We run packing and dispatch in our customers' halls and build our own handling equipment for the work. Our people still lift cartons of up to 50 kg off pallets, and we want to end that. Please design a ceiling-mounted pneumatic manipulator arm on an overhead trolley, with a suction tool for cartons, that one person guides by hand. We need 60 a year.

The usual carton is 330 x 295 mm on top and 400 mm high. It stands on a 150 mm pallet, goes to shelves up to 1.4 m high, and must turn to any heading. Some goods of the same weight have a lifting eye and no flat top. The tool must reach from 1.0 to 2.8 m out from the trolley and travel 2.3 m along the bay, with its controls in reach of a standing operator. Expect 500 lifts a day, 250 days a year, for five years, in carton dust.

Each hall offers two parallel IPE 160 beams, 1,050 mm apart between centres, their undersides 4.6 m above the floor. We may not drill or weld them, and they can take 550 kg of equipment besides the load. There is clean, dry air at 6 to 8 bar, up to 1,000 litres a minute, but no electricity.

The grip must hold twice the rated load. If the hall's air fails, the operator must be warned and a raised load must be down within 10 seconds. If a load comes off suddenly, the handles may jump 200 mm at most. When let go, the arm must stay put against a 60 N push at the handles. People walk close by, so please guard whatever swings at head height.

A steel fabrication shop with its own machining will build it. It has no patterns, press tools or moulds, and will not make any for this number.

---

**What the hall and the carton ask**

The cups must work from 0.55 m above the floor (pallet and carton) to 1.80 m (shelf and carton). Four cases size the structure: the arm stretched with 50 kg, the forearm square to the arm, a loaded arm without air, and a load that drops off.

**Covering a wide floor from two close beams**

1. *A folding arm under a short trolley.* A bridge with an upright mast would need runways more than 5 m apart to work 2.8 m to each side; the beams are 1.05 m apart. One straight arm could not come in to 1.0 m. I use an arm of 1,455 mm, a 130 mm head and a 1,805 mm forearm: 3,390 mm when level. The elbow folds 150° each way, which brings the tool swivel in to about 0.9 m.

2. *A parallelogram lifts.* Two links, 125 mm apart at their pins, keep the elbow upright, so the load neither tilts nor drifts round. The links swing 31.1° each way: 2 x 1,455 x sin 31.1° = 1,503 mm of lift.

3. *Rails clamped to the beams.* Girder clamps leave the beams undrilled. The 3.6 m rails are aluminium; the same section in steel would add about 110 kg. Their upper lips hold the trolley down when the arm tilts it.

4. *Two wheels at each corner.* The stretched arm tilts the column with an estimated 5.0 kN m, of which the load gives 490 N x 3.76 m = 1.8. A corner then carries up to 6.4 kN. A rocking bogie shares that between two 87 mm acetal wheels.

**Floating 50 kg on one pressure**

5. *The cylinder's place.* It swings on trunnions 230 mm under the upper pivot and pushes on lugs under the arm. Its lever is 230 mm when the arm is level and 196 to 198 mm at the ends. The load's lever shrinks alike, within about 1%, so one pressure balances the whole stroke.

6. *160 mm bore with a booster.* The loaded arm needs about 2.70 kN m, or 5.8 bar. At 6 bar the cylinder gives 12,060 N x 0.23 m = 2.77, too little over for friction. A 200 mm bore would do without boosting, but does not fit the 170 mm between the trunnion blocks. So a booster fills a 12 litre reservoir to 8 bar. The lift may draw it down to 6.5 bar, where the cylinder still gives 3.0 kN m.

**Keeping hold when air or load is lost**

7. *A spring-applied rod lock.* Shutting air in the cylinder is not enough, because trapped air is a spring and throws the arm up when the load goes. A 22 kN lock on a 20 mm rod holds 1.5 times the loaded arm at every height; 16 kN would leave little over a tenth in hand, too little above people. An overspeed valve trips it.

8. *The reserve belongs to the grip.* A whistle sounds when the supply falls under 5 bar. A set-down valve lowers the load while the reservoir still feeds the vacuum.

**Steel that is twisted as well as bent**

9. *Arm.* With the forearm square to it, the arm is twisted by about 2.3 kN m. A closed 88.9 x 6 tube takes that at 38 MPa of shear; an open channel would wind up. The lower link mainly pushes and pulls, so it is folded sheet. The twist also puts some 24 kN on a tip bearing (2.3 kN m over 96 mm), so the pins run in machined-ring needle bearings.

10. *Forearm.* A crank drops it 308 mm, under the links. The crank is 76.1 x 10 pipe: 75 MPa away from the mitres (105 at them), against 123 with the 5 mm wall used further out. At the bottom of the lift it passes 1.6 m above the floor, so foam covers it.

11. *Swivels.* Taper roller bearings, back to back, carry slew and elbow. At the slew, 5.0 kN m over at least 99 mm is about 51 kN a bearing. The tool swivel has two sealed ball bearings.

12. *Column.* A 170 x 6 tube sees 41 MPa. Turned necks on its flanges keep the butt welds out of the flanges' bending.

**Pushed by hand, parked by air**

| Axis | Moved by | Held by |
|---|---|---|
| Trolley | hand | nothing |
| Slew | hand | brake, 325 N m at 8 bar |
| Lift | cylinder, 3.0 to 3.69 kN m | balance, rod lock |
| Elbow | hand | brake, 225 N m |
| Tool | hand | brake, 85 N m |

Each caliper floats on two guide screws, so one piston pinches the disc from both sides.

**Cups, hook and handles**

13. Four 100 mm cups span 265 mm, inside the carton's 295. They hold 4 x 265 = 1,060 N. For goods with an eye, the head rolls 90° aside and leaves a chain hook free.

14. Long handles carry a paddle, a lever valve and two buttons at each of two heights: the upper set guides the tool at the pallet, the lower set at the shelf. One button sits on the left handle, the other on the inner side of the right paddle, 270 mm away. Only the two of one height together release the load, so it cannot be dropped by one touch. With a single button at each height, the second would be 638 mm higher, out of reach at the top shelf.

**Air lines that turn with the arm**

The slew turns without end, so a pipe runs down through the column to a rotary union. Elbow and tool turn within stops, so their tubes simply twist inside hollow spindles. An energy chain follows the trolley, and two conduits lie on the lower link. There are no wires.

**Making 60 a year without tools**

- Plates, cheeks and the two large brake discs: laser-cut, folded where needed. The body cheeks' flanges are folded 61 mm wide all the way down, then cut back to 28 and drilled: 28 mm is too narrow to fold in 8 mm plate.
- Housings, hubs and the column's flanges: turned from hollow bar in place of castings. Welding distorts bearing seats, so most are left 0.6 mm small and bored on the weldment.
- Slew and elbow spindles: turned 42CrMo4.
- Links, mast and forearm: tube, bar and sheet, welded, mostly S355, then powder-coated.
- Brake parts and most trolley parts: zinc-plated, with bearing journals masked.
- Wheels: turned acetal.
- Bought: bearings, cylinders, rod lock, valves, booster, reservoir, cups, ejector, chain sling, clamps, fittings.

**Order of assembly and service**

1. Hang the rails, roll in the trolley and fit the end stops.
2. Raise the column over the air pipe, then bolt up the bench-built slewing swivel and the body.
3. Pin the links, then the elbow head with its forearm.
4. Fit the limit rod's block and the rod lock before the cylinder, which would bar the way.
5. Add cabinet, tool swivel, mast, console and suction head; then lids and covers.
6. Shim each caliper to its disc and set the pressures.

The slew and elbow calipers slide off sideways through open slots, the tool's comes off with its anchor plate, and the union hangs in the open body, where a hand reaches it.

**Check against the brief**

- 60 a year without patterns, press tools or moulds: met by cutting, folding, turning and welding, but not yet for the rails: their hollow extruded section must come from a supplier's stock, or it needs a die.
- 50 kg: met, 3.0 kN m against 2.70. Lifting eye: met by the hook, rated for 250 kg.
- Grip: met for a load centred under the cups, 2.16 times by their rating; off centre, missed. At twice the load, 7 mm off already puts 981 x (1/2 + 7/165) / 2 = 266 N on a cup, so stronger cups are needed, sized for the goods' worst offset and tested there.
- Height: met; the cups work from 0.43 to 1.94 m.
- Reach: met, 0.92 to 3.18 m at the tool swivel at the ends of the lift. The cups sit 372 mm to one side of it. Turned outward, they come in only to 0.92 + 0.37 = 1.29 m; whether moving the trolley will do there, the buyer must say. With the cups turned back toward the trolley they still reach 3.18 - 0.37 = 2.81 m; a forearm 100 mm shorter would stop at 2.71.
- Travel: met, 2.57 m. Any heading: met, a full turn.
- Controls: to be tried at the top shelf. The lower pair of buttons is 1.83 and 1.82 m up there; at the pallet the upper pair is 1.22 and 1.18 m up. The lower lever, 1.95 m up at the top shelf, must be tried by the shortest operators, and sit lower if they cannot reach it.
- Beams: met, clamped only. The stretched arm shifts 5.0/1.05 = 4.8 kN onto one of them, which the hall's engineer has yet to confirm.
- 550 kg: to be weighed. The budget is 657 kg with 245 kg of hall steel, so 412 for ours; the pieces add up to nearer 510.
- Air only: met, there are no wires. The draw on the hall's 1,000 litres a minute is to be tested; the booster alone delivers up to 450, and at 2:1 can draw about twice that. Its maker's figure is needed before release.
- Air failure: to be tested. Estimate: whistle at once, down in 7 s, with the vacuum whole for 17 s.
- Lost load: to be tested. Estimate: 160 mm.
- 60 N when parked: to be tested at the swivels. With an assumed pad friction of 0.4 the slew holds 70 N at full reach and 6.5 bar; at 0.33 that would be 70 x 0.33/0.4 = 58, so the pads need a warranted 0.35, or the slew a larger brake. All three brakes let go once their air leaks off, so the parked arm also needs a latch. Missed along the rails, where the trolley has no brake. It needs one, worked by the paddles through a second passage in air pipe and rotary union.
- Pushed by one person: to be tested; tilt adds wheel load at full reach.
- 625,000 lifts: to be tested. The elbow housing's weld is the weakest, at an estimated 0.84 million loaded quarter turns.
- Carton dust: sealed bearings and a vacuum filter; to be tested. The wheels' 6204 are listed open, and must be ordered sealed.
- Head guard: partly met. Foam covers the forearm from the crank to the end of its bend. The tool is bare, and so are the elbow's brake and stop, which come down to 1.85 m. Foam must cover the tool's edges, and a padded skirt the elbow's parts, clear of the turning stop plate.

The tightest steady case is the rod lock holding a loaded arm without air. The needle bearings' static safety then falls to an estimated 1.19. That figure guards against dents, not breakage. Cheeks of 5 mm would see about 311 MPa at the cabinet's screw holes, too much with people walking below. So they are 8 mm thick: 311 x 5/8 = 194 MPa.

Catching a lost load is harder for a moment. The lock then slides at 22 kN, where holding takes 2.70 kN m / 0.196 m = 14. Its share on the nearer root bearing grows from 14 x 229/152 = 21 kN to 33, and the cheeks may see up to 194 x 22/14 = 305 MPa, under the 355 at which S355 yields. The bearings' static safety may then fall under 1: that must be worked out, and larger ones fitted if so. After the lost-load test, bearings and cheeks must be looked at for dents and bending.

**Next**

1. Work out the stronger cups, the trolley's brake, the parked arm's latch, and the guards for elbow and tool; the model that follows has none of them yet.
2. Hold its release for all of them, and for the other points left open above.
3. Weigh it again, against the 550 kg.

design.py (build123d, millimetres) builds the pieces and their assembly, and ends with product, the parts list, where each made piece names the folder of its shop programs. Its other words: bodies: what moves as one, the first standing still; joins: how the copies of a body hold; joints: a tree, each at 0 in the pose drawn; stops: copies that meet at the end of a range; loops: pins that close a linkage; couples: gears, screws, belts and cables; followers: pushed along until they touch; springs: their two ends; order: each copy with the way it comes from, and how far; show: about six seconds of the product at work; stands: false if it is held, hung or bolted down; mounted: what a wall, door or bench holds; pushed: stays until it is moved on; carries: the load of its use; yearly: how many are made in a year; spec: the ratings, loads, sizes and flows of such a product; drives: what moves each axis; tools: tool points with their payload; harnesses: wires and cables with their ends, holds and runs, cut to length. Part 1 of 6:

FILE: design.py
import math
from contextlib import contextmanager
from types import SimpleNamespace

from build123d import *


SLEW = 192.5  # arm, from the rails
LIFT = 5.8  # arm, above level
ELBOW = 137.2  # forearm, from the arm
WRIST = 131.6  # tool, from the forearm
CARRIER = -13  # cup carrier, from the suction arm
LIFT_RANGE, ELBOW_RANGE, CARRIER_RANGE = 31.1, 150, 45  # each way
WRIST_RANGE, HEAD_RANGE = 360, 90

# Threads: major diameter and pitch
G18, G14, G38, G12 = 9.73, 13.16, 16.66, 20.96  # ISO 228 pipe threads
PITCH = {4: 0.7, 5: 0.8, 6: 1, 8: 1.25, 10: 1.5, 12: 1.75, 16: 2, 20: 2.5, G18: 0.907, G14: 1.337, G38: 1.337, G12: 1.814}
CLEAR = {4: 4.5, 5: 5.5, 6: 6.6, 8: 9, 10: 11, 12: 13.5, 16: 17.5}
SEAT, JOURNAL, BALL_JOURNAL = -0.03, 0.02, 0.01  # bearing fits: N7 in the bore, m6 under taper rollers, k5 under balls
BALL_SEAT, DOWEL_FIT = 0.01, -0.02  # the outer rings in the hand-turned swivels slide in H7 bores
BUSH_OVERSIZE = 0.03  # thin-walled collar bushes are sold oversize, and take their bore from an H7 seat
BALL_FLOAT = 0.4  # there a sleeve parts the inner rings by this much more than the housing's shoulders part the outer ones
SHIMS = {8: (8.2, 22, 1), 10: (10.1, 18, 1.5)}  # packs, picked at assembly, by screw: bore, outside, usual thickness
SPRING_PIN_D, SPRING_PIN_WALL, SPRING_PIN_LENGTH = 4, 0.8, {"Disc pin": 16, "Post pin": 30}  # ISO 8752

# Hall steelwork. z = 0 is the carton's underside; the floor lies about 950 lower, under the bottom of the lift
BEAM_Z, BEAM_H, BEAM_W, BEAM_FLANGE = 3665, 160, 82, 7.4  # IPE 160
BEAM_Y, OUTER_BEAM_Y, HALL_X = 525, 1175, -1845
BEAM_LENGTH, OUTER_BEAM_LENGTH, CROSS_BEAM_LENGTH = 3940, 4320, 1250
RUNWAY_W, RUNWAY_H, RUNWAY_LENGTH = 78, 130, 2290
RUNWAY_X, RUNWAY_HANGS, RUNWAY_BOLT = (RUNWAY_W / 2, OUTER_BEAM_LENGTH - RUNWAY_W / 2), (-BEAM_Y, OUTER_BEAM_Y), 22

# Track
RAIL_LENGTH, RAIL_W, RAIL_H, RAIL_LIP, RAIL_DEPTH = 3600, 51, 148, 30, 36
RAIL_X, RAIL_Y, RAIL_Z = 35, 309, 3387  # middle, inner face, underside
RAIL_SLOTS, RAIL_TOP_SLOT = (45, 103), 24
TIE_W, TIE_H, TIE_WALL, TIE_LENGTH, TIE_PITCH, TIE_BOLTS = 100, 50, 4, 1120, 1520, (-25, 25)
SADDLE_H, SADDLE_PLATE_T, CLIP_Y = 40, 10, 52
STOP_X, STOP_BOLT_X, STOP_BOLTS = 1745, 1784, (-12, 12)
BUFFER_D, BUFFER_LENGTH, BUFFER_STUD, BUFFER_Y = 40, 40, 23, 15
TRAY_Y, TRAY_Z, TRAY_W, TRAY_BRACKETS, TRAY_BOLTS = -615, 3400, 60, (-1640, -105, 1530), (-22, 22)
CHAIN_W, CHAIN_H, CHAIN_R, CHAIN_END_X, CHAIN_BEND_X = 44, 24, 70, 340, 1045
CHAIN_Z = TRAY_Z + 2 + CHAIN_H / 2
FILTER_SCREWS = ((20, -18), (20, 18))  # from the tray's inlet end

# Trolley
FRAME_T, FRAME_R, FRAME_Z = 5, 6, 3400
SIDE_LENGTH, SIDE_H, SIDE_W, SIDE_Y = 800, 122, 52, 290
CROSS_T, CROSS_R, CROSS_H, CROSS_W, CROSS_X = 6, 8, SIDE_H - 2 * FRAME_T - 1, 55, 190  # it enters the side member with 1 to spare
CLEAT_T, CLEAT_X, CLEAT_BOLTS, FRAME_MIDDLE = 10, CROSS_X - CROSS_T / 2, (54, 56), FRAME_Z + SIDE_H / 2
CROSS_LENGTH = 2 * (SIDE_Y - FRAME_T - CLEAT_T)
FRAME_BOLT_X, FRAME_BOLT_Y, ADAPTER_BOLT_Y = 158, 258, 165
ADAPTER_T, ADAPTER_Z = 15, FRAME_Z + FRAME_T + CROSS_T
BOGIE_X, ROCKER_T, WHEEL_PITCH = 320, 15, 110  # a corner carries up to 6.4 kN, on two wheels
BOGIE_BUSH, BOGIE_BOSS_D, BOGIE_BOSS_LENGTH = (30, 34, 16, 42, 2), 50, 44  # bush: bore, outside, length, flange and its thickness
ROCKER_GAP, BOGIE_JOURNAL = 1, BOGIE_BOSS_LENGTH + 2 * BOGIE_BUSH[4] + 0.3  # the nut draws up on a shoulder and leaves the rocker free
WHEEL_D, WHEEL_W, WHEEL_LIP, WHEEL_SEAT = 87, 32, 9, 30  # the bearing sits this far from the side member
WHEEL_BEARING, CIRCLIP_GROOVE = (20, 47, 14), (49.5, 1.85)  # 6204 and DIN 472
WHEEL_Z = RAIL_Z + RAIL_LIP + WHEEL_D / 2 - 0.02  # the tread flattens under load
ROLLER_D, ROLLER_Z, ROLLER_REACH, ROLLER_BOLTS = 80, 3397, 57, (50, 70)
TOW_X, TOW_Y, TOW_Z, TOW_D, STAY_D, STAY_Y, TOW_BOLTS = 360, -688, 3372, 16, 12, -540, (-20, 20)
TOW_TOP = CHAIN_Z + 2 * CHAIN_R - CHAIN_H / 2 - 4

# Column and slewing swivel
COLUMN_D, COLUMN_WALL, FLANGE_PCD, FLANGE_CLOCK = 170, 6, 210, 65  # 41 MPa under 5.0 kN m
TOP_FLANGE_D, LOW_FLANGE_D, FLANGE_T, COLUMN_VENT_Z = 260, 245, 20, 50
FLANGE_BORE, FLANGE_NECK, FLANGE_BLEND = 150.4, 45, 5  # a neck takes each butt weld out of the flange's bending
SLEW_Z, SLEW_D, SLEW_H = 2245, 165, 170  # the housing's underside, diameter and height
COLUMN_LENGTH = ADAPTER_Z - SLEW_Z - SLEW_H - 2 * FLANGE_T  # between its flanges
SLEW_BEARING = (80, 125, 29, 22)  # 32016: bore, outside, width, cup
SLEW_SEATS = (42, 141)  # shoulders for the cups
SLEW_DISC_D, SLEW_DISC_PCD, SPINDLE_PCD = 370, 186, 120
SLEW_BORE, SLEW_MOUTH_D, SLEW_MOUTH_DEPTH, SLEW_FUNNEL = 25, 55, 95, 12  # the spindle is bored out at the top, where its bending fades
SHAFT_NUTS = {"Slew": (80, 105, 15, 2), "Elbow": (55, 75, 11, 2), "Wrist": (50, 70, 11, 1.5)}  # KM 16, 11 and 10: thread, outside, height, pitch
SPINDLE_SHOULDER = {"Slew": 41, "Elbow": 29}
STRIKER_Y, STRIKER_Z, STRIKER_T, STRIKER_PIN_D = 205, 228, 6, 22
SLEW_NIPPLE, ELBOW_NIPPLE, SHIELD_T = (110, 112), (45, 66), 0.4  # clock and height, between the bearings
COLLAR_Z, COLLAR_T, COLLAR_LUG, COLLAR_CLOCK, COLLAR_SCREW = (2272, 2306), 20, 192, 188, 101

# Brakes: a caliper floats on two guide screws at each swivel, so that its one piston pinches the disc
DISC_T, PAD_D, PAD_T, PAD_GAP, FLOAT = 6, 28, 8, 1.5, 1.5  # released, the moving pad runs PAD_GAP clear and the jaw's pad FLOAT
BRAKE_BORE, ROD_OUT, PAD_BORE, GUIDE_HOLE = {"slew": 63, "elbow": 63, "wrist": 50}, 8, 28.1, 12.2
COMPACT = {63: (75.5, 54, 56.5), 50: (65.5, 50, 46.5)}  # ISO 21287 cylinders of stroke 5, by bore: square, length, square of the holes
GUIDE_SCREWS, GUIDE_SCREW_D, BRAKE_SPRING = {63: ((26, -52), (26, 52)), 50: ((44, -34), (44, 34))}, 12, (13, 18, 10)
BRAKE_FACE, JAW_Z = DISC_T / 2 + PAD_GAP + PAD_T + ROD_OUT, DISC_T / 2 + FLOAT + PAD_T  # from the disc's middle
BRAKE_SEAT, BRAKE_PLATE_T, JAW_T = 25, 15, 10
GUIDE_SEAT, GUIDE_POCKET_D = BRAKE_FACE + BRAKE_SPRING[2] + SHIMS[10][2], 20  # shims under the guide screws centre each caliper on its disc
SPACER_X, SPACER_W, BRAKE_BOLTS, BRAKE_SLOT = (29, 59), 45, ((44, -11), (44, 11)), 80
ANCHOR_W, ANCHOR_T, FORK_T = 90, 12, 5
SLEW_PAD_R, ELBOW_PAD_R, WRIST_PAD_R = 168, 116, 71

# Body
PIVOT_Z, LINK_GAP, LEVER = 1960, 125, 230  # upper pivot; lower pivot and trunnion under it
BODY_X, BODY_Y, BODY_TOP, BODY_LOW = 100, 113, 257, -277  # from the upper pivot
CHEEK_T, TOP_PLATE_T, SPIGOT_H, RING_T, STUB_PCD, TRUNNION_BOLTS = 8, 20, 16, 12, 70, 54
TRUNNION_BEARING, TRUNNION_T = (20, 47, 18), 20  # 4204
GUIDE_Z, GUIDE_H = -243, 60
GUIDE_X, GUIDE_Y = {"limit": 205, "lock": 150}, {"limit": 143, "lock": -153}  # where the limit rod and the brake rod pass the body
GUIDE_W, GUIDE_SLOT = {"limit": 60, "lock": 80}, {"limit": 40, "lock": 46}
PIVOT_SCREWS = {"limit": (12, 16, 8.5, 6), "lock": (16, 25, 12, 8)}  # DIN 561: thread, length, point and its length
LOCK_RIB_X, LOCK_RIB_T = 68, 10
LIMIT_BLOCK_H, LIMIT_BUSH, LIFT_BUFFER = 20, (16.1, 18, 17, 24, 1), (17, 36, 25)  # the buffer takes 25 J in 7.5 mm, at 7 kN
LIMIT_ROD_LENGTH, LIMIT_THREAD, ROD_IN_EYE = 370, 50, 26
BRAKE_ROD_D, BRAKE_ROD_LENGTH, BRAKE_ROD_THREAD, BRAKE_ROD_TAP, LOCK_DEPTH, LOCK_TOP = 20, 360, 40, (12, 26), 40, 45
LOCK_BUFFER, STOP_WASHER_T = (21, 50, 25), 8  # this buffer takes 43 J more in the same travel
CHEEK_TIE_X, CHEEK_TIE_T = (-88, -38), 20
UNION_Z, UNION_STAY_R = PIVOT_Z + BODY_TOP - TOP_PLATE_T - 2, 80  # the rotary union hangs in the open body, under the spindle
AIR_PIPE_D, AIR_PIPE_LENGTH, AIR_PIPE_SCREWS, PIPE_BUSH = 22, 1250, ((0, -40), (0, 40)), (22.5, 28, 20)
CABINET, CABINET_Z = (236, 358, 172), -89
CABINET_SCREWS = (185, 220, 0, -40)  # pitches and middle: all four lie under the upper pivot, where the cheeks bend little
SHEET_T, LID_PLAY = 1.5, 1  # a lid clears its box on each side, for the folds and four coats of powder
RIVET_NUT = (6, 9, 9, 0.8)  # M4: shank, its length, head, its thickness; a lid is drawn onto the heads
DOOR_DEPTH, DOOR_KNOB, DOOR_EYE = 22, (-100, -150), (-112, 168)
TANK_X, TANK_Y, TANK_Z, TANK_D, TANK_LENGTH, TANK_FEET = -195, -218, -290, 170, 590, (100, 350)
TANK_GAUGE = (-TANK_D / 2 - 10, 0, 300)
BOOSTER_X, BOOSTER_Y = -232, 85

# Parallelogram
LINK_LENGTH, TUBE_D, TUBE_WALL, TUBE_END = 1455, 88.9, 6, 34
PIN_D, BOSS_D, NEEDLE_D, NEEDLE_W, THRUST_T = 25, 50, 37, 30, 1.5  # RNA 6904 bearings take the links' pull and the folded forearm's twist
NEEDLE_SEAT = NEEDLE_D - 0.02  # M7
CROSS_BAR_X, CROSS_BAR_D = 200, {"limit": 35, "lock": 56}  # 140 MPa where the lock slips
LUG_X, LUG_DROP, LUG_GAP = 955, 190, 32
CHANNEL_W, CHANNEL_TOP, CHANNEL_LOW, CHANNEL_T, CHANNEL_FROM, CHANNEL_LENGTH = 160, 22, -38, 4, 110, 1245
EAR_T, EAR_BOSS = 8, NEEDLE_W + 3
BARREL_D, BARREL_REAR, BARREL_FRONT, PISTON_ROD_D, PISTON_ROD_LENGTH = 166, 40, 500, 40, 620  # bore 160
BIG_EYE, LOCK_EYE, SMALL_EYE = (25, 60, 31, 94, 24), (20, 50, 25, 77, 20), (16, 42, 21, 64, 16)  # ISO 12240-4: bore, head, width, reach, thread

# Elbow head, from the middle of its brake disc
HEAD_X, HEAD_Z = -130, 217  # upper pivot
HEAD_Y, HEAD_CHEEK_T, HEAD_FRONT = 65, 10, 62
HEAD_BASE_T, HEAD_DECK_Z, HEAD_DECK_T, HEAD_DECK_REAR = 25, 120, 25, -115
HEAD_BASE_SCREWS, COVER_TAB = (-45, -24, 38), (-52, 152, 28, 12)  # tab: middle, length, height
ELBOW_D, ELBOW_Z, ELBOW_SEATS = 108, 19, (36, 98)  # the housing
ELBOW_BEARING = (55, 90, 23, 17.5)  # 32011
ELBOW_DISC_D, ELBOW_PCD = 264, 122
COVER_LINE = ((HEAD_FRONT + 3, 62), (HEAD_FRONT + 3, 181), (-52, 243), (-86, 243))
COVER_SCREWS, COVER_SCREW_Z, CHEEK_SCREWS = (-40, 44), 127.5, [(HEAD_X + x, HEAD_Z - 86) for x in (-22, 22)]
STOP_PIN_R, STOP_PIN_D, STOP_PLATE_T, ELBOW_BUFFER = 156, 22, 12, (21.5, 38, 18)
STIRRUP_Z, STIRRUP_W, STIRRUP_T, STIRRUP_BAR_T, STIRRUP_SCREWS = -46, 40, 10, 12, ((-104, BRAKE_SEAT + HEAD_BASE_T / 2), (-130, 19))
STIRRUP_Y = HEAD_Y + HEAD_CHEEK_T + SHIMS[10][2]  # the welded stirrup passes the coated head freely, and shims fill the gaps

# Forearm, from the same point
FOREARM_LENGTH, FOREARM_DROP, PIPE_D, BEND_R = 1805, 308, 76.1, 95
CRANK_TOP, CRANK_SLANT, CRANK_END, FOREARM_FLANGE_T = -60, 150, 400, 12
CRANK_WALL = 10  # 75 MPa under 2.3 kN m, 105 at the mitres
PAD_OD, PAD_START, PAD_END, CRANK_PAD_T = 98, 505, FOREARM_LENGTH - BEND_R, 17

# Tool swivel and mast, from the flange joint
WRIST_FLANGE_D, WRIST_PCD, WRIST_D, WRIST_LENGTH = 130, 112, 90, 125
WRIST_BEARING = (50, 80, 16)  # 6010
WRIST_DISC_D, WRIST_DISC_Z, WRIST_HUB_D, WRIST_HUB_H, DISC_PIN_Z = 172, DISC_T / 2 - WRIST_LENGTH, 108, 30, -102  # the pins lie above the bearing's seat
WRIST_STOP_R, WRIST_PIN_D, WRIST_PIN_CLOCK, WRIST_TAB_CLOCK, WRIST_TAB_W = 99, 20, 165, 172, 20
STOP_ARM_T, STOP_RING_Z, STOP_RING_T = 15, WRIST_HUB_H - WRIST_LENGTH, 12
STOP_BLOCK, BLOCK_CLOCK = (10, 20, 24), 100  # from the tab
STOP_PAD_R, STOP_PAD_T = (80, 100), 10  # the pad and the mast's spring take the loaded tool's 5 J at 260 N m
RING_TURN = math.degrees(math.asin(((WRIST_TAB_W + WRIST_PIN_D) / 2 + STOP_PAD_T) / WRIST_STOP_R))  # each way: what pin and tab would take off a full turn
SOCKET_Z, SOCKET_H, SOCKET_SCREWS = -212, 60, (15, 45)
NECK_H, MAST, MAST_TOP = 43, 50, -273
ANCHOR_Z = WRIST_DISC_Z - GUIDE_SEAT - ANCHOR_T / 2
FORK_SCREWS = ((58, SOCKET_Z - 5), (92, SOCKET_Z - 5), (WRIST_PAD_R - 8, ANCHOR_Z), (WRIST_PAD_R + 60, ANCHOR_Z))
SHELF_Z, CLAMP_Z, CLAMP_BOLTS = -557, (-345, -479), (62, 34)
STRAP_SCREWS, BUSH_D, BUSH_H, HANDLE_PAD_T, HANDLE_TILT, HANDLE_LENGTH = (-672, -722), 16, 12, 6, 12, 190
SHACKLE_Y, SHACKLE_Z, SHACKLE_W, CHAIN_LUG_T = 62, -754, 30, 12
HUB_Z, HUB_D, HUB_REAR, HUB_LENGTH, HUB_PIN_R = -869, 90, -45, 80, 38
HUB_BEARING = (30, 62, 16)  # 6206
INDEX_R, SECTOR_PCD, PLUNGER_STROKE = 64, 19, 8

# Console and handles
GRIP_X, GRIP_Y, GRIP_D, GRIP_LENGTH, FOOT_Z = -256, 240, 31, 802, -1155
BOW_Z, BOW_D, BOW_WALL, BOW_R, BOW_CLAMP_Y, CLAMP_PAD_T = -294, 25, 2.5, 45, (46, -46), 8
BOW_CLAMP, BOW_CLAMP_H, BOW_CLAMP_BOLTS, BOW_CLAMP_SINK = (30, 50), 18, (-16.5, 16.5), 7  # DIN 3015-1, group 3
CONSOLE_X, CONSOLE_Y, CONSOLE_T, CONSOLE_TOP, PANEL_LOW, CONSOLE_LOW = GRIP_X + BOW_CLAMP_H + CLAMP_PAD_T, 68, 3, -185, -445, -609
CONSOLE_R, WALL_LOW = 4, (-510, -385)
GAUGES, KNOBS, BOX_BRACKET_W = {"Gauge": (34, -232), "Vacuum gauge": (-34, -232)}, ((24, -360), (-24, -360), (0, -418)), 60
LEGEND_PLATES = ((-52, -337), (28, -397), (-28, -397))
UPRIGHT, UPRIGHT_X, UPRIGHT_Y, UPRIGHT_TOP, CONTROL_SCREWS = 25, -189, 165, -350, (-10, 10)
TIE_BAR_T, TIE_BAR_BOLTS = 12, (36, 100)
ACCESS_D = 9.5  # an M5 screw's head passes a hollow section's near wall and clamps the far one
BUTTON_Z, SELECTOR_Z, LEVER_VALVE_Z = (-411, -1049), -775, (-532, -929)
PADDLE_Z, SMALL_PADDLE_Z, PADDLE_H = (-413, -1025), -767, (112, 68)
VALVE_BOX, VALVE_BOX_AT, BOX_BOLTS = (240, 234, 62), (-96, -CONSOLE_Y - BOX_BRACKET_W, -143), ((-138, -232), (-106, -232))
TRIM_X, TRIM_BOLTS = -247, ((3, -28), (3, 28))

# Suction head, from the hub's axis
CRANK_X, CRANK_BOLTS, SUCTION_ARM_Z, POST_X = 66, (-48, 48), -48, 372
ARM_CHEEK_T, ARM_H = 8, 32  # 64 MPa under the rated load
CRANK_BAR, SLEEVE_W, SLEEVE_H = 30, 40, 44
POST_BUSH, POST_THREAD, POST_PIN_Z = (20, 23, 16.5, 30, 1.5), (12, 14), 25  # bush: bore, outside, length, flange and its thickness
POST_D, POST_JOURNAL = POST_BUSH[0] - 0.05, SLEEVE_H + 2 * POST_BUSH[4] + 0.3  # the nut draws up on a shoulder and leaves the carrier free
POST_SEAT_Z, POST_UNDERCUT = SUCTION_ARM_Z + SLEEVE_H / 2 + POST_BUSH[4], (9.4, 6)  # DIN 76
POST_COLLAR, POST_TAB, POST_TIP, POST_NUT_DEPTH = (58, 32, 6), (16, 6, 30), (9.5, 11), 34
CUP_D, CUP_PITCH, CUP_H, CUP_BAR_Z, CARRIER_Z = 100, 165, 32, -178, -134
CARRIER_ENDS = (120, -205)
EJECTOR, EJECTOR_Z, EJECTOR_BOLTS, SILENCER_Z = (76, 96, 98), 50, (56, 80), (30, 76)
SHIELD_SCREWS, EJECTOR_CLOCK = ((-28, 47), (28, 47)), 13  # from the carrier
VACUUM_SCREWS, VACUUM_OUTLET = (-35, 35), (50, 50, 26)
GUARD_R, GUARD_FLAT, GUARD_H, GUARD_Y, GUARD_SCREWS = 90, 100, 72, 25, (-25, 25)
CARTON = (330, 295, 398)

PX, NX, PY, NY, UP, DOWN = (1, 0, 0), (-1, 0, 0), (0, 1, 0), (0, -1, 0), (0, 0, 1), (0, 0, -1)
BASE = (Align.CENTER, Align.CENTER, Align.MIN)
SIDES = (1, -1)

# Tubes that run together end in a multi-way coupling, each in a socket of its own: what it carries and its diameter, from way 1 on
SIGNAL_WAYS = {"load pilot": 4, "brake": 4, "release": 4}
ARM_WAYS = {"supply": 8, **SIGNAL_WAYS}
EJECTOR_WAYS = {"drive": 8, "vacuum sense": 3, "blow-off": 3}
VALVE_WAYS, LEVER_WAYS = dict.fromkeys(("in", "out"), 3), dict.fromkeys(("supply", "up", "down"), 3)
LEFT_WAYS = dict.fromkeys(("supply", "lower button", "selector", "lower up", "lower down", "upper button", "upper up", "upper down"), 3)
RIGHT_WAYS = dict.fromkeys(("supply", "lower paddle", "lower button", "short paddle", "upper paddle", "upper button"), 3)
PANEL_WAYS = dict.fromkeys(("pressure gauge", "vacuum gauge", *[f"{v} {w}" for v in ("cups or hook", "knob 2", "knob 3", "load setting", "bank") for w in VALVE_WAYS]), 3)
SET_DOWN_WAYS = dict.fromkeys(("supply", "loaded", "set down"), 3)

# Bought valves, each on two M5 screws: size, knob (diameter, height), push-in ports (x, y, z, way, tube or ways)
VALVES = {
    "Air manifold": ((170, 30, 50), None, {
        "in": (-72, 0, 50, UP, 10), "tank": (52, 0, 50, UP, 10), "reserve": (26, 0, 50, UP, 4),
        "low": (-64, -15, 20, NY, 4), "high": (64, -15, 20, NY, 4), "tool": (-24, -15, 42, NY, 8)}),
    "Balance regulator": ((42, 60, 50), (30, 38), {"in": (0, 23, 50, UP, 4), "out": (0, -23, 50, UP, 4)}),
    "Load selector": ((64, 28, 34), None, {
        "low": (-24, 0, 34, UP, 4), "high": (24, 0, 34, UP, 4), "out": (-8, -7, 34, UP, 4), "pilot": (10, 7, 34, UP, 4)}),
    "Relay valve": ((64, 64, 60), None, {"pilot": (-12, 22, 60, UP, 4), "out": (-12, -32, 35, NY, 10)}),
    "Low-air valve": ((56, 60, 40), (16, 30), {
        "sense": (-20, 22, 40, UP, 4), "reserve": (20, 22, 40, UP, 4), "release": (0, 22, 40, UP, 4), "pilot": (-13, -30, 14, NY, 4), "lock": (-20, -22, 40, UP, 4)}),
    "Brake distributor": ((34, 70, 24), None, {"in": (0, 24, 24, UP, 4), "slew": (0, -20, 24, UP, 4)}),
    "Logic block": ((150, 96, 44), None, {
        "arm": (55, -48, 26, NY, ARM_WAYS), "panel": (10, -48, 26, NY, PANEL_WAYS), "brake": (-35, -48, 26, NY, 4), "set-down": (0, 12, 44, UP, SET_DOWN_WAYS),
        "head": (-75, 34, 26, NX, EJECTOR_WAYS), "left": (-75, 0, 26, NX, LEFT_WAYS), "right": (-75, -34, 26, NX, RIGHT_WAYS)}),
    "Set-down valve": ((56, 28, 34), None, {"logic": (0, 0, 34, UP, SET_DOWN_WAYS)}),
}

# Bought valves that screw into a G3/8 port of another: that valve, the place on its top, push-in ports
PORT_VALVES = {
    "Priority valve": ("Air manifold", (0, 0, 50), {"out": (0, 0, 38, UP, 10)}),
    "Overspeed valve": ("Relay valve", (6, -10, 60), {"in": (0, 0, 38, UP, 10), "pilot": (14, 0, 24, PX, 4), "lock": (0, -14, 24, NY, 4)}),
}
CABINET_VALVES = (("Air manifold", 0, 105), ("Balance regulator", -64, 5), ("Balance regulator", 64, 5), ("Load selector", 0, -45),
                  ("Relay valve", -54, -108), ("Low-air valve", 58, -108), ("Brake distributor", 4, -125))
LOGIC_AT, PORT_H, SUPPLY_D = (0, 8), 6, 12
BOX_VALVES = (("Logic block", *LOGIC_AT), ("Set-down valve", 0, 76))
FITTING_PORT, LOCK_PORT, BOOSTER_INLET, BOOSTER_OUTLET = (0, 0, 5, UP, 4), (68, 40, -48, NX, 4), (44, -46, 46), (0, 0, -8, DOWN, 10)
TEE_PORTS = {"in": (0, 0, 24, UP, SUPPLY_D), "sense": (0, -11, 14, NY, 4)}
FILTER_INLET, FILTER_OUTLET, SHUT_OFF_PORT = (-80, 0, CHAIN_Z - TRAY_Z), (-16, 0, CHAIN_Z - TRAY_Z, PX, SUPPLY_D), (0, 0, 50, UP, SUPPLY_D)
BLOCKING_PORTS = {"in": (14, 0, 17, PX, 10), "pilot": (-14, 0, 38, NX, 4)}
UNION_PORT, TRIM_PORT, BANK_PORT, LEVER_PORT = (-19, 0, 60, NX, SUPPLY_D), (39, 0, -52, PX, VALVE_WAYS), (0, 68, 18, PY, VALVE_WAYS), (34, 0, -22, DOWN, LEVER_WAYS)
TANK_PORT = (-15, 6 - TANK_Y - CABINET[0] / 2, CABINET_Z + CABINET_VALVES[0][2] - TANK_Z, PY, 10)
JUNCTION_PORTS = {"air": (-6, 55, 73, (-0.8, 0, 0.6), 8), "signals": (-6, -55, 73, (-0.8, 0, 0.6), SIGNAL_WAYS), "out": (9, 0, 56, PX, ARM_WAYS), "brake": (-9, -48, 32, NX, 4)}
EJECTOR_PORTS = {"in": (-38, -30, 14, NX, EJECTOR_WAYS), "out": (0, 48, 49, PY, 12)}
VACUUM_PORTS = {"in": (18, 66, 14, PY, 12), 1: (-30, 66, -6, PY, 6), 2: (-50, 30, 34, NX, 6), 3: (-50, 57, 12, NX, 6), 4: (-50, 57, 34, NX, 6)}
CHAIN_PORT = (-15, -CHAIN_W / 2, 3, NY, SUPPLY_D)
LIFT_PORT, GLAND, PADDLE_GLAND, JUNCTION_X, BANK_X, BANK_Z = (30, 0, -85), (-14, -36), 15, -60, -120, -420
CONDUIT_Y, CONDUIT_D, CLIP_X, CLIP_SCREW_Y = (66, 46), 16, (330, 720, 1150), 28

# Grommets: hole, bore, outside, panel
GROMMETS = {"Small grommet": (12, 8, 16, SHEET_T), "Hose grommet": (20, 15, 25, SHEET_T), "Conduit grommet": (25, 19, 31, SHEET_T),
            "Panel grommet": (20, 15, 25, CONSOLE_T), "Frame grommet": (40, 32, 48, CROSS_T)}
WAY_D = {"boss": 22, **{name: sizes[0] for name, sizes in GROMMETS.items()}}

# Ways through walls: what lines the hole, point on the outside of the wall, way in
CABINET_WAYS = {
    "feed": ("boss", (-BOOSTER_Y, CABINET[1] / 2, -BOOSTER_X - BODY_X), NY),
    "tank": ("boss", (CABINET[0] / 2, CABINET_VALVES[0][2], -TANK_X - BODY_X - TANK_PORT[0]), NX),
    "cylinder": ("Hose grommet", (-66, -CABINET[1] / 2, 36.5), PY),
    "air": ("Conduit grommet", (-24, 25, 0), UP),
    "signals": ("Conduit grommet", (24, 25, 0), UP),
    "slew": ("Small grommet", (30, CABINET[1] / 2, 140), NY),
    "lock": ("Small grommet", (69, -CABINET[1] / 2, 15.5), PY),
    "pilot": ("Small grommet", (45, -CABINET[1] / 2, 15.5), PY),
    "sense": ("Small grommet", (-BOOSTER_Y - BOOSTER_INLET[1], CABINET[1] / 2, -BOOSTER_X - BODY_X - BOOSTER_INLET[0] - TEE_PORTS["sense"][2]), NY),
}
BOX_WAYS = {name: ("Conduit grommet", (-VALVE_BOX[0] / 2, LOGIC_AT[1] + y, z + SHEET_T), PX) if way == NX else
            ("Small grommet" if tube == 4 else "Hose grommet", (LOGIC_AT[0] + x, -VALVE_BOX[1] / 2, z + SHEET_T), PY)
            for name, (x, y, z, way, tube) in VALVES["Logic block"][2].items() if way != UP}
PANEL_WAY, BUNDLE_D, HEAD_CONDUIT_D = (-84, -CONSOLE_Y, -305), 13, 19
TOOL_CLIP, PLATFORM_CLIP, MAST_CLIP_Z = (-79, -345), (98, 14), -312


# ---------------------------------------------------------------- sketches and features that many pieces share

def at(x=0, y=0, z=0, way=UP, across=None):
    """A place whose z axis points along way and whose x axis lies along across."""
    return Location(Plane((x, y, z), x_dir=across or (PY if abs(way[0]) > 0.99 else PX if not way[0] else Vector(way).cross(Vector(UP))), z_dir=way))


def polar(r, degrees):
    return r * math.cos(math.radians(degrees)), r * math.sin(math.radians(degrees))


def ring(d, count, start=0):
    return [polar(d / 2, start + 360 * k / count) for k in range(count)]


def corners(a, b, x=0, y=0):
    return [(x + i * a / 2, y + j * b / 2) for i in SIDES for j in SIDES]


def outline(*points):
    """A face through corners (x, y), or (x, y, radius) where they are rounded."""
    if sum(a[0] * b[1] - a[1] * b[0] for a, b in zip(points, points[1:] + points[:1])) < 0:
        points = points[::-1]
    face = Face(Wire.make_polygon([p[:2] for p in points]))
    for x, y, radius in (p for p in points if len(p) == 3):
        face = face.fillet_2d(radius, [face.vertices().sort_by_distance((x, y, 0))[0]])
    return face


def folded(points, t, r):
    """The section of a sheet that lies left of a line of points, with inside radius r at each bend."""
    line = [Vector(p) for p in points]
    ways = [(b - a).normalized() for a, b in zip(line, line[1:])]
    near, far = [], []
    for p, a, b in zip(line, ways[:1] + ways, ways + ways[-1:]):
        q, turn = p + Vector(-a.Y - b.Y, a.X + b.X) * (t / (1 + a.dot(b))), a.cross(b).Z
        near.append((p.X, p.Y, r + t * (turn > 0)) if abs(turn) > 1e-9 else (p.X, p.Y))
        far.append((q.X, q.Y, r + t * (turn < 0)) if abs(turn) > 1e-9 else (q.X, q.Y))
    return outline(*near, *far[::-1])


def swept(r, width, turn):
    """What a radial bar of this width sweeps within radius r, as it turns each way from the x axis."""
    root = width / 2 / math.cos(math.radians(turn))
    half = root + r * math.tan(math.radians(turn))
    return outline((0, -root), (r, -half), (r, half), (0, root)).intersect(Face(Wire.make_circle(r))).face()


def stepped(outside, inside=0, edge=0.5, z=0):
    """Half the section of a turned piece, from steps (diameter, length) along z; every outer corner has a lead-in chamfer."""
    def line(steps):
        ends = [z + sum(s[1] for s in steps[:k]) for k in range(len(steps) + 1)]
        return [Vector(d / 2, ends[k + i]) for k, (d, _) in enumerate(steps) for i in (0, 1)]

    loop = line(outside) + line(inside if isinstance(inside, list) else [(inside, sum(s[1] for s in outside))])[::-1]
    points = []
    for a, p, b in zip(loop[-1:] + loop, loop, loop[1:] + loop[:1]):
        if edge and p.X and (p - a).cross(b - p).Z > 0 and min((p - a).length, (b - p).length) > 2 * edge:
            points += [p + (a - p).normalized() * edge, p + (b - p).normalized() * edge]
        else:
            points.append(p)
    return Plane.XZ * outline(*[(p.X, p.Y) for p in points])


def holes(d, points=((0, 0),)):
    """Round holes in the open sketch."""
    with Locations(*points):
        Circle(d / 2, mode=Mode.SUBTRACT)


def box_section(w, h, wall):
    """A hollow section to EN 10219 in the open sketch."""
    RectangleRounded(w, h, 2 * wall)
    RectangleRounded(w - 2 * wall, h - 2 * wall, wall, mode=Mode.SUBTRACT)


def channel_section(w, h, wall):
    """A stock channel in the open sketch, its back on the x axis."""
    Rectangle(w, h, align=(Align.CENTER, Align.MIN))
    with Locations((0, wall)):
        Rectangle(w - 2 * wall, h, align=(Align.CENTER, Align.MIN), mode=Mode.SUBTRACT)


def boss(d, length, way, points=((0, 0, 0),), mode=Mode.ADD):
    """Round bosses on the open part, from each point along way."""
    with Locations(*[at(*p, way) for p in points]):
        Cylinder(d / 2, length, align=BASE, mode=mode)


def drill(d, depth, way, points=((0, 0, 0),)):
    boss(d, depth, way, points, Mode.SUBTRACT)


def block(xs, ys, zs, mode=Mode.ADD):
    """A block between two x, two y and two z on the open part."""
    with Locations((sum(xs) / 2, sum(ys) / 2, sum(zs) / 2)):
        Box(abs(xs[1] - xs[0]), abs(ys[1] - ys[0]), abs(zs[1] - zs[0]), mode=mode)


def hexagon(flats, length, place=Location(), mode=Mode.ADD):
    extrude(place * outline(*ring(flats / math.cos(math.pi / 6), 6)), length, mode=mode)


def tray(w, h, depth, t=SHEET_T, r=2):
    """A folded tray on the open part: floor on z = 0, four walls, relieved corners."""
    relief = t + r + 0.5
    for plane, span, length in ((Plane.XZ, w, h), (Plane.YZ, h, w)):
        section = folded([(-span / 2, depth), (-span / 2, 0), (span / 2, 0), (span / 2, depth)], t, r)
        extrude(plane * section, length / 2 - relief, both=True)


def pipe(d, wall, length):
    with BuildPart() as part:
        with BuildSketch():
            Circle(d / 2)
            holes(d - 2 * wall)
        extrude(amount=length)
    return part.part


def bent_tube(points, d, wall, radius):
    with BuildPart() as part:
        with BuildLine() as path:
            FilletPolyline(*points, radius=radius)
        with BuildSketch(Plane(points[0], z_dir=Vector(points[1]) - Vector(points[0]))):
            Circle(d / 2)
            holes(d - 2 * wall)
        sweep(path=path.wire())
    return part.part


def flange(d, bore, t, hole=0, places=()):
    with BuildPart() as part:
        with BuildSketch():
            Circle(d / 2)
            holes(bore)
            if places:
                holes(hole, places)
        extrude(amount=t)
    return part.part


def rod_reach(name, lift):
    """From the cross bar to that rod's guide on the body, with the arm at that angle."""
    return math.dist(polar(CROSS_BAR_X, lift), (GUIDE_X[name], GUIDE_Z))


def cylinder_reach(lift):
    """From the trunnions to the rod's pin, with the arm at that angle."""
    return (Vector(LUG_X, -LUG_DROP).rotate(Axis.Z, lift) + Vector(0, LEVER)).length


def valve_screws(name, x=0, y=0):
    return [(x + s * (VALVES[name][0][0] / 2 - 8), y) for s in SIDES]


def valve_sockets(name):
    return [seat for host, seat, _ in PORT_VALVES.values() if host == name]


def lid_screws(size):
    """Where a lid's four screws enter the side walls of its box, and the way they face."""
    return [((s * size[0] / 2, y, size[2] - 7), (s, 0, 0)) for s in SIDES for y in (-0.4 * size[1], 0.4 * size[1])]


# ---------------------------------------------------------------- track

def make_rail():
    """An extruded channel, open toward the trolley: wheels run on the lower lip and lift against the upper one."""
    with BuildPart() as part:
        with BuildSketch(Plane.YZ):
            add(outline((0, 0, 3), (RAIL_W, 0, 3), (RAIL_W, RAIL_H, 3), (0, RAIL_H, 3), (0, RAIL_H - RAIL_LIP, 1), (RAIL_DEPTH, RAIL_H - RAIL_LIP, 1),
                        (RAIL_DEPTH, RAIL_LIP, 1), (0, RAIL_LIP, 1)))
            for w, h, places in (
                (39, 17, [(RAIL_W / 2, 13.5)]),  # hollow lip
                (7, 17, [(RAIL_W - 6.5, z) for z in RAIL_SLOTS]), (10, 9, [(RAIL_W, z) for z in RAIL_SLOTS]),  # side slots
                (26, 14, [(RAIL_TOP_SLOT, RAIL_H - 13)]), (11, 16, [(RAIL_TOP_SLOT, RAIL_H)]),  # hanger slot
                (3, 4, [(RAIL_W, z) for z in (12, 62, 86)]),  # flutes
            ):
                with Locations(*places):
                    RectangleRounded(w, h, 0.8, mode=Mode.SUBTRACT)
        extrude(amount=RAIL_LENGTH / 2, both=True)
        drill(CLEAR[10], RAIL_W - RAIL_DEPTH, NY, [(s * STOP_BOLT_X, RAIL_W, RAIL_H / 2 + z) for s in SIDES for z in STOP_BOLTS])
    return part.part


def make_cross_tie():
    with BuildPart() as part:
        with BuildSketch(Plane.XZ):
            box_section(TIE_W, TIE_H, TIE_WALL)
        extrude(amount=TIE_LENGTH / 2, both=True)
        drill(CLEAR[10], TIE_H, DOWN, [(x, s * (RAIL_Y + RAIL_TOP_SLOT), TIE_H / 2) for x in TIE_BOLTS for s in SIDES])
        drill(CLEAR[16], TIE_H, DOWN, [(0, s * BEAM_Y, TIE_H / 2) for s in SIDES])
    return part.part


def make_hanger_saddle():
    with BuildPart() as part:
        extrude(Plane.XZ * folded([(-40, SADDLE_H), (-40, 0), (40, 0), (40, SADDLE_H)], FRAME_T, FRAME_R), 80, both=True)
        drill(CLEAR[16], FRAME_T, UP)
        drill(CLEAR[10], FRAME_T, UP, [(0, s * CLIP_Y, 0) for s in SIDES])
    return part.part


def make_saddle_plate():
    """Under the saddle's floor, it leads the rod's pull to the bolts of the two clamps."""
    with BuildPart() as part:
        with BuildSketch():
            RectangleRounded(56, 2 * CLIP_Y + 32, 4)
            holes(CLEAR[16])
            holes(CLEAR[10], [(0, s * CLIP_Y) for s in SIDES])
        extrude(amount=SADDLE_PLATE_T)
    return part.part


def make_end_stop():
    """A block between the rail's lips that carries the buffer."""
    with BuildPart() as part:
        block((0, RAIL_LENGTH / 2 - STOP_X), (RAIL_DEPTH - 35, RAIL_DEPTH), (-30, 30))
        drill(8, BUFFER_STUD + 1, PX, [(0, BUFFER_Y, 0)])
        drill(CLEAR[10], RAIL_DEPTH, PY, [(STOP_BOLT_X - STOP_X, 0, z) for z in STOP_BOLTS])
    return part.part


def make_tray_bracket():
    reach = -TRAY_Y - RAIL_Y - RAIL_W
    with BuildPart() as part:
        extrude(Plane.YZ * folded([(-reach - TRAY_W / 2, 0), (0, 0), (0, 120)], FRAME_T, FRAME_R), 45, both=True)
        drill(CLEAR[8], FRAME_T, NY, [(-15, 0, RAIL_Z + z - TRAY_Z + FRAME_T) for z in RAIL_SLOTS])
        drill(CLEAR[6], FRAME_T, UP, [(x, -reach, 0) for x in TRAY_BOLTS])
    return part.part


def make_tray_gusset():
    with BuildPart() as part:
        extrude(outline((8, 0), (190, 0), (190, 8), (8, 108), (0, 108), (0, 8)), FRAME_T)
    return part.part


def make_chain_tray():
    with BuildPart() as part:
        with BuildSketch(Plane.YZ):
            channel_section(TRAY_W, 45, 2)
        extrude(amount=RAIL_LENGTH / 2, both=True)
        drill(CLEAR[6], 2, UP, [(x + dx, 0, 0) for x in TRAY_BRACKETS for dx in TRAY_BOLTS])
        drill(CLEAR[5], 2, UP, [(CHAIN_END_X - RAIL_X - 15, s * 15, 0) for s in SIDES])
        drill(CLEAR[5], 2, UP, [(x - RAIL_LENGTH / 2, y, 0) for x, y in FILTER_SCREWS])
        drill(CLEAR[6], 2, PY, [(x - RAIL_X, -TRAY_W / 2, 22) for x in (-10, 40, 175)])
    return part.part


# ---------------------------------------------------------------- trolley

def make_side_member():
    bolt_y = FRAME_BOLT_Y - SIDE_Y
    with BuildPart() as part:
        extrude(Plane.YZ * folded([(-SIDE_W, 0), (0, 0), (0, SIDE_H), (-SIDE_W, SIDE_H)], FRAME_T, FRAME_R), SIDE_LENGTH / 2, both=True)
        drill(BOGIE_BOSS_D, FRAME_T, NY, [(s * BOGIE_X, 0, WHEEL_Z - FRAME_Z) for s in SIDES])
        drill(CLEAR[10], FRAME_T, NY, [(x, 0, z) for s in SIDES for x, z in corners(*CLEAT_BOLTS, s * CLEAT_X, SIDE_H / 2)])
        drill(CLEAR[8], FRAME_T, DOWN, [(s * x, bolt_y - 8, SIDE_H) for s in SIDES for x in (348, 372)])
        drill(CLEAR[12], FRAME_T, UP, [(x, bolt_y, 0) for x in (-FRAME_BOLT_X, -60, 0, 60, FRAME_BOLT_X)])
        drill(CLEAR[8], FRAME_T, UP, [(s * TOW_X + x, bolt_y, 0) for s in SIDES for x in TOW_BOLTS])
    return part.part


def make_cross_member():
    bolt_x = FRAME_BOLT_X - CROSS_X
    with BuildPart() as part:
        extrude(Plane.XZ * folded([(-CROSS_W, 0), (0, 0), (0, CROSS_H), (-CROSS_W, CROSS_H)], CROSS_T, CROSS_R), CROSS_LENGTH / 2, both=True)
        notch = outline((-CROSS_W, -105), (-CROSS_W + 18, -87, 10), (-CROSS_W + 18, 87, 10), (-CROSS_W, 105))
        extrude(notch, CROSS_T, mode=Mode.SUBTRACT)
        drill(CLEAR[12], CROSS_H, UP, [(bolt_x, s * ADAPTER_BOLT_Y, 0) for s in SIDES])
        drill(CLEAR[12], CROSS_T, UP, [(bolt_x, s * y, 0) for s in SIDES for y in (FRAME_BOLT_Y, ADAPTER_BOLT_Y + 45, ADAPTER_BOLT_Y - 45)])
        drill(CLEAR[10], CROSS_T, NX, [(0, y, CROSS_H / 2) for y in (-200, -120, 120, 200)])
        drill(WAY_D["Frame grommet"], CROSS_T, NX, [(0, 0, SIDE_H / 2 - FRAME_T)])  # way for the supply hose
    return part.part


def make_frame_cleat():
    """Welded across the cross member's end, it passes a corner's load from web to web."""
    with BuildPart() as part:
        with BuildSketch():
            RectangleRounded(84, SIDE_H - 2 * (FRAME_T + FRAME_R + 1), 4)
            holes(10, corners(*CLEAT_BOLTS))
        extrude(amount=CLEAT_T)
    return part.part


def make_adapter_plate():
    with BuildPart() as part:
        with BuildSketch():
            RectangleRounded(2 * (CROSS_X - CROSS_T - CROSS_R - 1), 390, 8)
            holes(60)  # way for the air pipe
            holes(6, AIR_PIPE_SCREWS)
            holes(CLEAR[16], ring(FLANGE_PCD, 4, FLANGE_CLOCK))
            holes(CLEAR[12], corners(2 * FRAME_BOLT_X, 2 * ADAPTER_BOLT_Y))
        extrude(amount=ADAPTER_T)
    return part.part


def make_roller_plate():
    with BuildPart() as part:
        with BuildSketch():
            add(outline((-36, -46, 5), (36, -46, 5), (36, 95, 5), (-36, 95, 5)))
            holes(6, corners(*ROLLER_BOLTS))
        extrude(amount=8)
    return part.part


def make_bogie_rocker():
    """It rocks with its stud in two bushes, so that both wheels bear alike."""
    with BuildPart() as part:
        with BuildSketch():
            SlotCenterToCenter(WHEEL_PITCH, 46)
            Circle(36)
            holes(BOGIE_BUSH[0] + 0.2)
            holes(22, [(s * WHEEL_PITCH / 2, 0) for s in SIDES])
        extrude(amount=ROCKER_T)
    return part.part


def make_bogie_stud():
    with BuildPart() as part:
        revolve(stepped([(20, 31), (BOGIE_BUSH[0] - 0.04, BOGIE_JOURNAL + ROCKER_T), (38, 3)], z=-BOGIE_JOURNAL - 31), Axis.Z)
    return part.part


def make_bogie_boss():
    """Its pilot enters the side member's web, and its flange is welded to it."""
    with BuildPart() as part:
        revolve(stepped([(BOGIE_BOSS_D, BOGIE_BOSS_LENGTH - 12), (90, 8), (BOGIE_BOSS_D - 0.2, 4)], BOGIE_BUSH[1], z=-BOGIE_BOSS_LENGTH), Axis.Z)
    return part.part

def make_wheel_axle():
    """A spigot that is plug-welded in the rocker, a collar, and the bearing's seat."""
    bore, _, width = WHEEL_BEARING
    with BuildPart() as part:
        revolve(stepped([(21.9, ROCKER_T - 5), (27, WHEEL_SEAT - ROCKER_T - ROCKER_GAP), (bore + BALL_JOURNAL, width)], z=ROCKER_GAP + 5), Axis.Z)
        drill(8, 17, DOWN, [(0, 0, WHEEL_SEAT + width)])
    return part.part


def make_wheel():
    seat, width = WHEEL_BEARING[1] + 3 * SEAT, WHEEL_BEARING[2]
    inside = [(42, WHEEL_LIP), (seat, width), CIRCLIP_GROOVE, (seat, WHEEL_W - WHEEL_LIP - width - CIRCLIP_GROOVE[1])]
    with BuildPart() as part:
        revolve(stepped([(WHEEL_D, WHEEL_W)], inside, edge=1), Axis.Z)
    return part.part


TOW_PATH = ((TOW_X, -FRAME_BOLT_Y + 22, TOW_Z), (TOW_X, TOW_Y, TOW_Z), (TOW_X, TOW_Y, TOW_TOP))
STAY_PATH = tuple((x, y, TOW_Z + (TOW_D - STAY_D) / 2) for x, y in ((-TOW_X, -FRAME_BOLT_Y + 22), (-TOW_X, -312), (TOW_X - 60, STAY_Y), (TOW_X - 15, STAY_Y)))
TOW_R, STAY_R = 70, 36


def make_tow_arm():
    return bent_tube([tuple(Vector(p) - Vector(TOW_PATH[0])) for p in TOW_PATH], TOW_D, 2, TOW_R)


def make_tow_stay():
    return bent_tube([tuple(Vector(p) - Vector(STAY_PATH[0])) for p in STAY_PATH], STAY_D, 2, STAY_R)


def make_tow_foot():
    with BuildPart() as part:
        Box(64, 40, 20)
        drill(CLEAR[8], 20, UP, [(x, 0, -10) for x in TOW_BOLTS])
    return part.part


def make_tow_knuckle():
    with BuildPart() as part:
        Box(30, 30, 30)
        drill(TOW_D + 0.25, 30, PY, [(0, -15, 0)])
    return part.part


def make_tow_plate():
    reach, back = TRAY_Y - TOW_Y, CHAIN_END_X - TOW_X
    with BuildPart() as part:
        with BuildSketch():
            add(outline((15, -15, 6), (15, 25, 6), (back, reach - 25), (back, reach + 25, 4), (back - 30, reach + 25, 4), (back - 30, 25, 10), (-15, -15, 6)))
            holes(CLEAR[5], [(back - 15, reach + s * 15) for s in SIDES])
        extrude(amount=4)
    return part.part


# ---------------------------------------------------------------- column and slewing swivel

def make_column_tube():
    with BuildPart() as part:
        add(pipe(COLUMN_D, COLUMN_WALL, COLUMN_LENGTH - 2 * FLANGE_NECK))
        drill(14, COLUMN_D, NX, [(0, 0, COLUMN_VENT_Z)])
    return part.part


def column_flange(d):
    """A weld-neck flange: the bolts bend its turned blend, and bear on a turned face that no weld reaches. The neck tapers inside to the tube's wall."""
    bore, neck, t, top = FLANGE_BORE / 2, COLUMN_D / 2, FLANGE_T, FLANGE_T + FLANGE_NECK
    root = neck - COLUMN_WALL
    with BuildPart() as part:
        revolve(Plane.XZ * outline((bore + 1, 0), (d / 2 - 1, 0), (d / 2, 1), (d / 2, t - 1), (d / 2 - 1, t), (neck, t, FLANGE_BLEND),
                                   (neck, top - 4), (neck - 4, top), (root, top),  # bevel for a full-penetration weld, ground flush
                                   (bore, top - 28), (bore, 1)), Axis.Z)
        drill(CLEAR[16], t, UP, [(*p, 0) for p in ring(FLANGE_PCD, 8)])
    return part.part


def make_column_top_flange():
    return column_flange(TOP_FLANGE_D)


def make_column_low_flange():
    return column_flange(LOW_FLANGE_D)


def make_air_pipe():
    """Takes the air down through column and spindle, so that neither hides a joint."""
    with BuildPart() as part:
        add(pipe(AIR_PIPE_D, 3.5, AIR_PIPE_LENGTH))
        drill(G38, 12, UP)
        drill(G38, 12, DOWN, [(0, 0, AIR_PIPE_LENGTH)])
    return part.part


def make_pipe_flange():
    """Carries the air pipe, and keeps dust out of the column."""
    return flange(100, AIR_PIPE_D + 0.3, FRAME_T, CLEAR[6], AIR_PIPE_SCREWS)


def make_pipe_bush():
    """It only steadies the air pipe, with room for the drawn tube's tolerance and zinc; its funnel finds the pipe's end."""
    bore, rim, length = PIPE_BUSH[0] / 2, (PIPE_BUSH[1] + 0.06) / 2, PIPE_BUSH[2]
    with BuildPart() as part:
        revolve(Plane.XZ * outline((bore + 0.5, 0), (rim - 0.5, 0), (rim, 0.5), (rim, length - 2), (rim - 0.5, length), (bore + 1.5, length),
                                   (bore, length - 6), (bore, 0.5)), Axis.Z)
    return part.part


def nipple_seat(d, clock, z):
    return Rot(0, 0, clock) * at(d / 2, 0, z, PX)


def grease_way(d, clock, z):
    """A tapped hole through the wall of the open housing."""
    drill(6, d, (*polar(1, clock), 0), [(0, 0, z)])


def make_slew_housing():
    (low, high), seat = SLEW_SEATS, SLEW_BEARING[1] + SEAT
    with BuildPart() as part:
        revolve(stepped([(210, 14), (SLEW_D, SLEW_H - 34), (LOW_FLANGE_D, 20), (150, 4)], [(seat, low), (116, high - low), (seat, 33)], edge=1), Axis.Z)
        drill(CLEAR[16], 20, UP, [(*p, SLEW_H - 20) for p in ring(FLANGE_PCD, 8, FLANGE_CLOCK)])
        drill(8, 14, UP, [(*p, 0) for p in ring(SLEW_DISC_PCD, 6)])
        grease_way(SLEW_D, *SLEW_NIPPLE)
    return part.part


def make_slew_spindle():
    """Hangs on two M80 x 2 nuts; the air pipe passes through it, steadied by a bush."""
    with BuildPart() as part:
        revolve(stepped([(60, SPIGOT_H), (150, 20), (100, SPINDLE_SHOULDER["Slew"] - 20), (SLEW_BEARING[0] + JOURNAL, 154), (SLEW_BEARING[0], 36)],
                        [(PIPE_BUSH[1] + SEAT, PIPE_BUSH[2]), (SLEW_BORE, 211 + SPIGOT_H - SLEW_MOUTH_DEPTH), (SLEW_MOUTH_D, SLEW_MOUTH_DEPTH)],
                        edge=0.7, z=-SPIGOT_H), Axis.Z)
        with Locations(at(z=part.vertices().sort_by(Axis.Z)[-1].Z - SLEW_MOUTH_DEPTH, way=DOWN)):
            Cone(SLEW_MOUTH_D / 2, SLEW_BORE / 2, SLEW_FUNNEL, align=BASE, mode=Mode.SUBTRACT)  # leads the air pipe in
        drill(12, 20, UP, [(*p, 0) for p in ring(SPINDLE_PCD, 8, 22.5)])
    return part.part


def make_slew_disc():
    return flange(SLEW_DISC_D, 160, DISC_T, CLEAR[8], ring(SLEW_DISC_PCD, 6))


def make_collar_half():
    """Half of a stop collar; two screws draw a pair shut on the housing."""
    with BuildPart() as part:
        with BuildSketch():
            Circle(SLEW_D / 2 + 10)
            Rectangle(30, 2 * COLLAR_SCREW + 18)
            holes(SLEW_D)
            split(bisect_by=Plane.YZ.offset(1))
        extrude(amount=COLLAR_T)
        drill(CLEAR[6], 15, PX, [(0, COLLAR_SCREW, COLLAR_T / 2)])
        drill(6, 15, PX, [(0, -COLLAR_SCREW, COLLAR_T / 2)])
    return part.part


def make_collar_lug():
    with BuildPart() as part:
        with BuildSketch():
            add(outline((34, -92), (140, -22, 60), (COLLAR_LUG, -7, 5), (COLLAR_LUG, 7, 5), (140, 22, 60), (34, 92)))
            holes(SLEW_D + 8)
        extrude(amount=FRAME_T)
    return part.part


def make_collar_post():
    with BuildPart() as part:
        boss(14, COLLAR_T, UP)
    return part.part


def make_striker_bracket():
    """Its pin is parked outside, clear of the stop collars, so the arm slews without end."""
    with BuildPart() as part:
        extrude(Plane.YZ * folded([(BODY_Y, 0), (STRIKER_Y, 0), (STRIKER_Y, 100)], STRIKER_T, 8), 50, both=True)
        extrude(Plane.XZ * outline((-50, -1), (50, -1), (50, 55, 15), (14, 100, 10), (-14, 100, 10), (-50, 55, 15)), -210, mode=Mode.INTERSECT)
        drill(CLEAR[8], STRIKER_T, NY, [(0, STRIKER_Y, z) for z in (70, 88)])
    return part.part


def make_striker_pin():
    with BuildPart() as part:
        revolve(stepped([(STRIKER_PIN_D, 120)], edge=2), Axis.Z)
        drill(8, STRIKER_PIN_D, PY, [(0, -STRIKER_PIN_D / 2, z) for z in (12, 30)])
    return part.part


# ---------------------------------------------------------------- brakes

def brake_plate(bore, half):
    """Slides on the guide screws and carries the cylinder; its bore takes the moving pad's drag off the piston rod."""
    with BuildPart() as part:
        with BuildSketch():
            add(outline(*half, *[(x, -y, r) for x, y, r in half[::-1]]))
            holes(PAD_BORE)
            holes(6, corners(COMPACT[bore][2], COMPACT[bore][2]))
            holes(10, BRAKE_BOLTS)
            holes(GUIDE_HOLE, GUIDE_SCREWS[bore])
        extrude(amount=BRAKE_PLATE_T)
    return part.part


def make_brake_plate():
    return brake_plate(63, ((-37, 37, 5), (0, 37, 10), (14, 63, 8), (38, 63, 8), (SPACER_X[1], 26, 5)))


def make_wrist_brake_plate():
    return brake_plate(50, ((-32, 32, 5), (15, 32, 10), (30, ANCHOR_W / 2 + 1, 8), (SPACER_X[1], ANCHOR_W / 2 + 1, 8)))
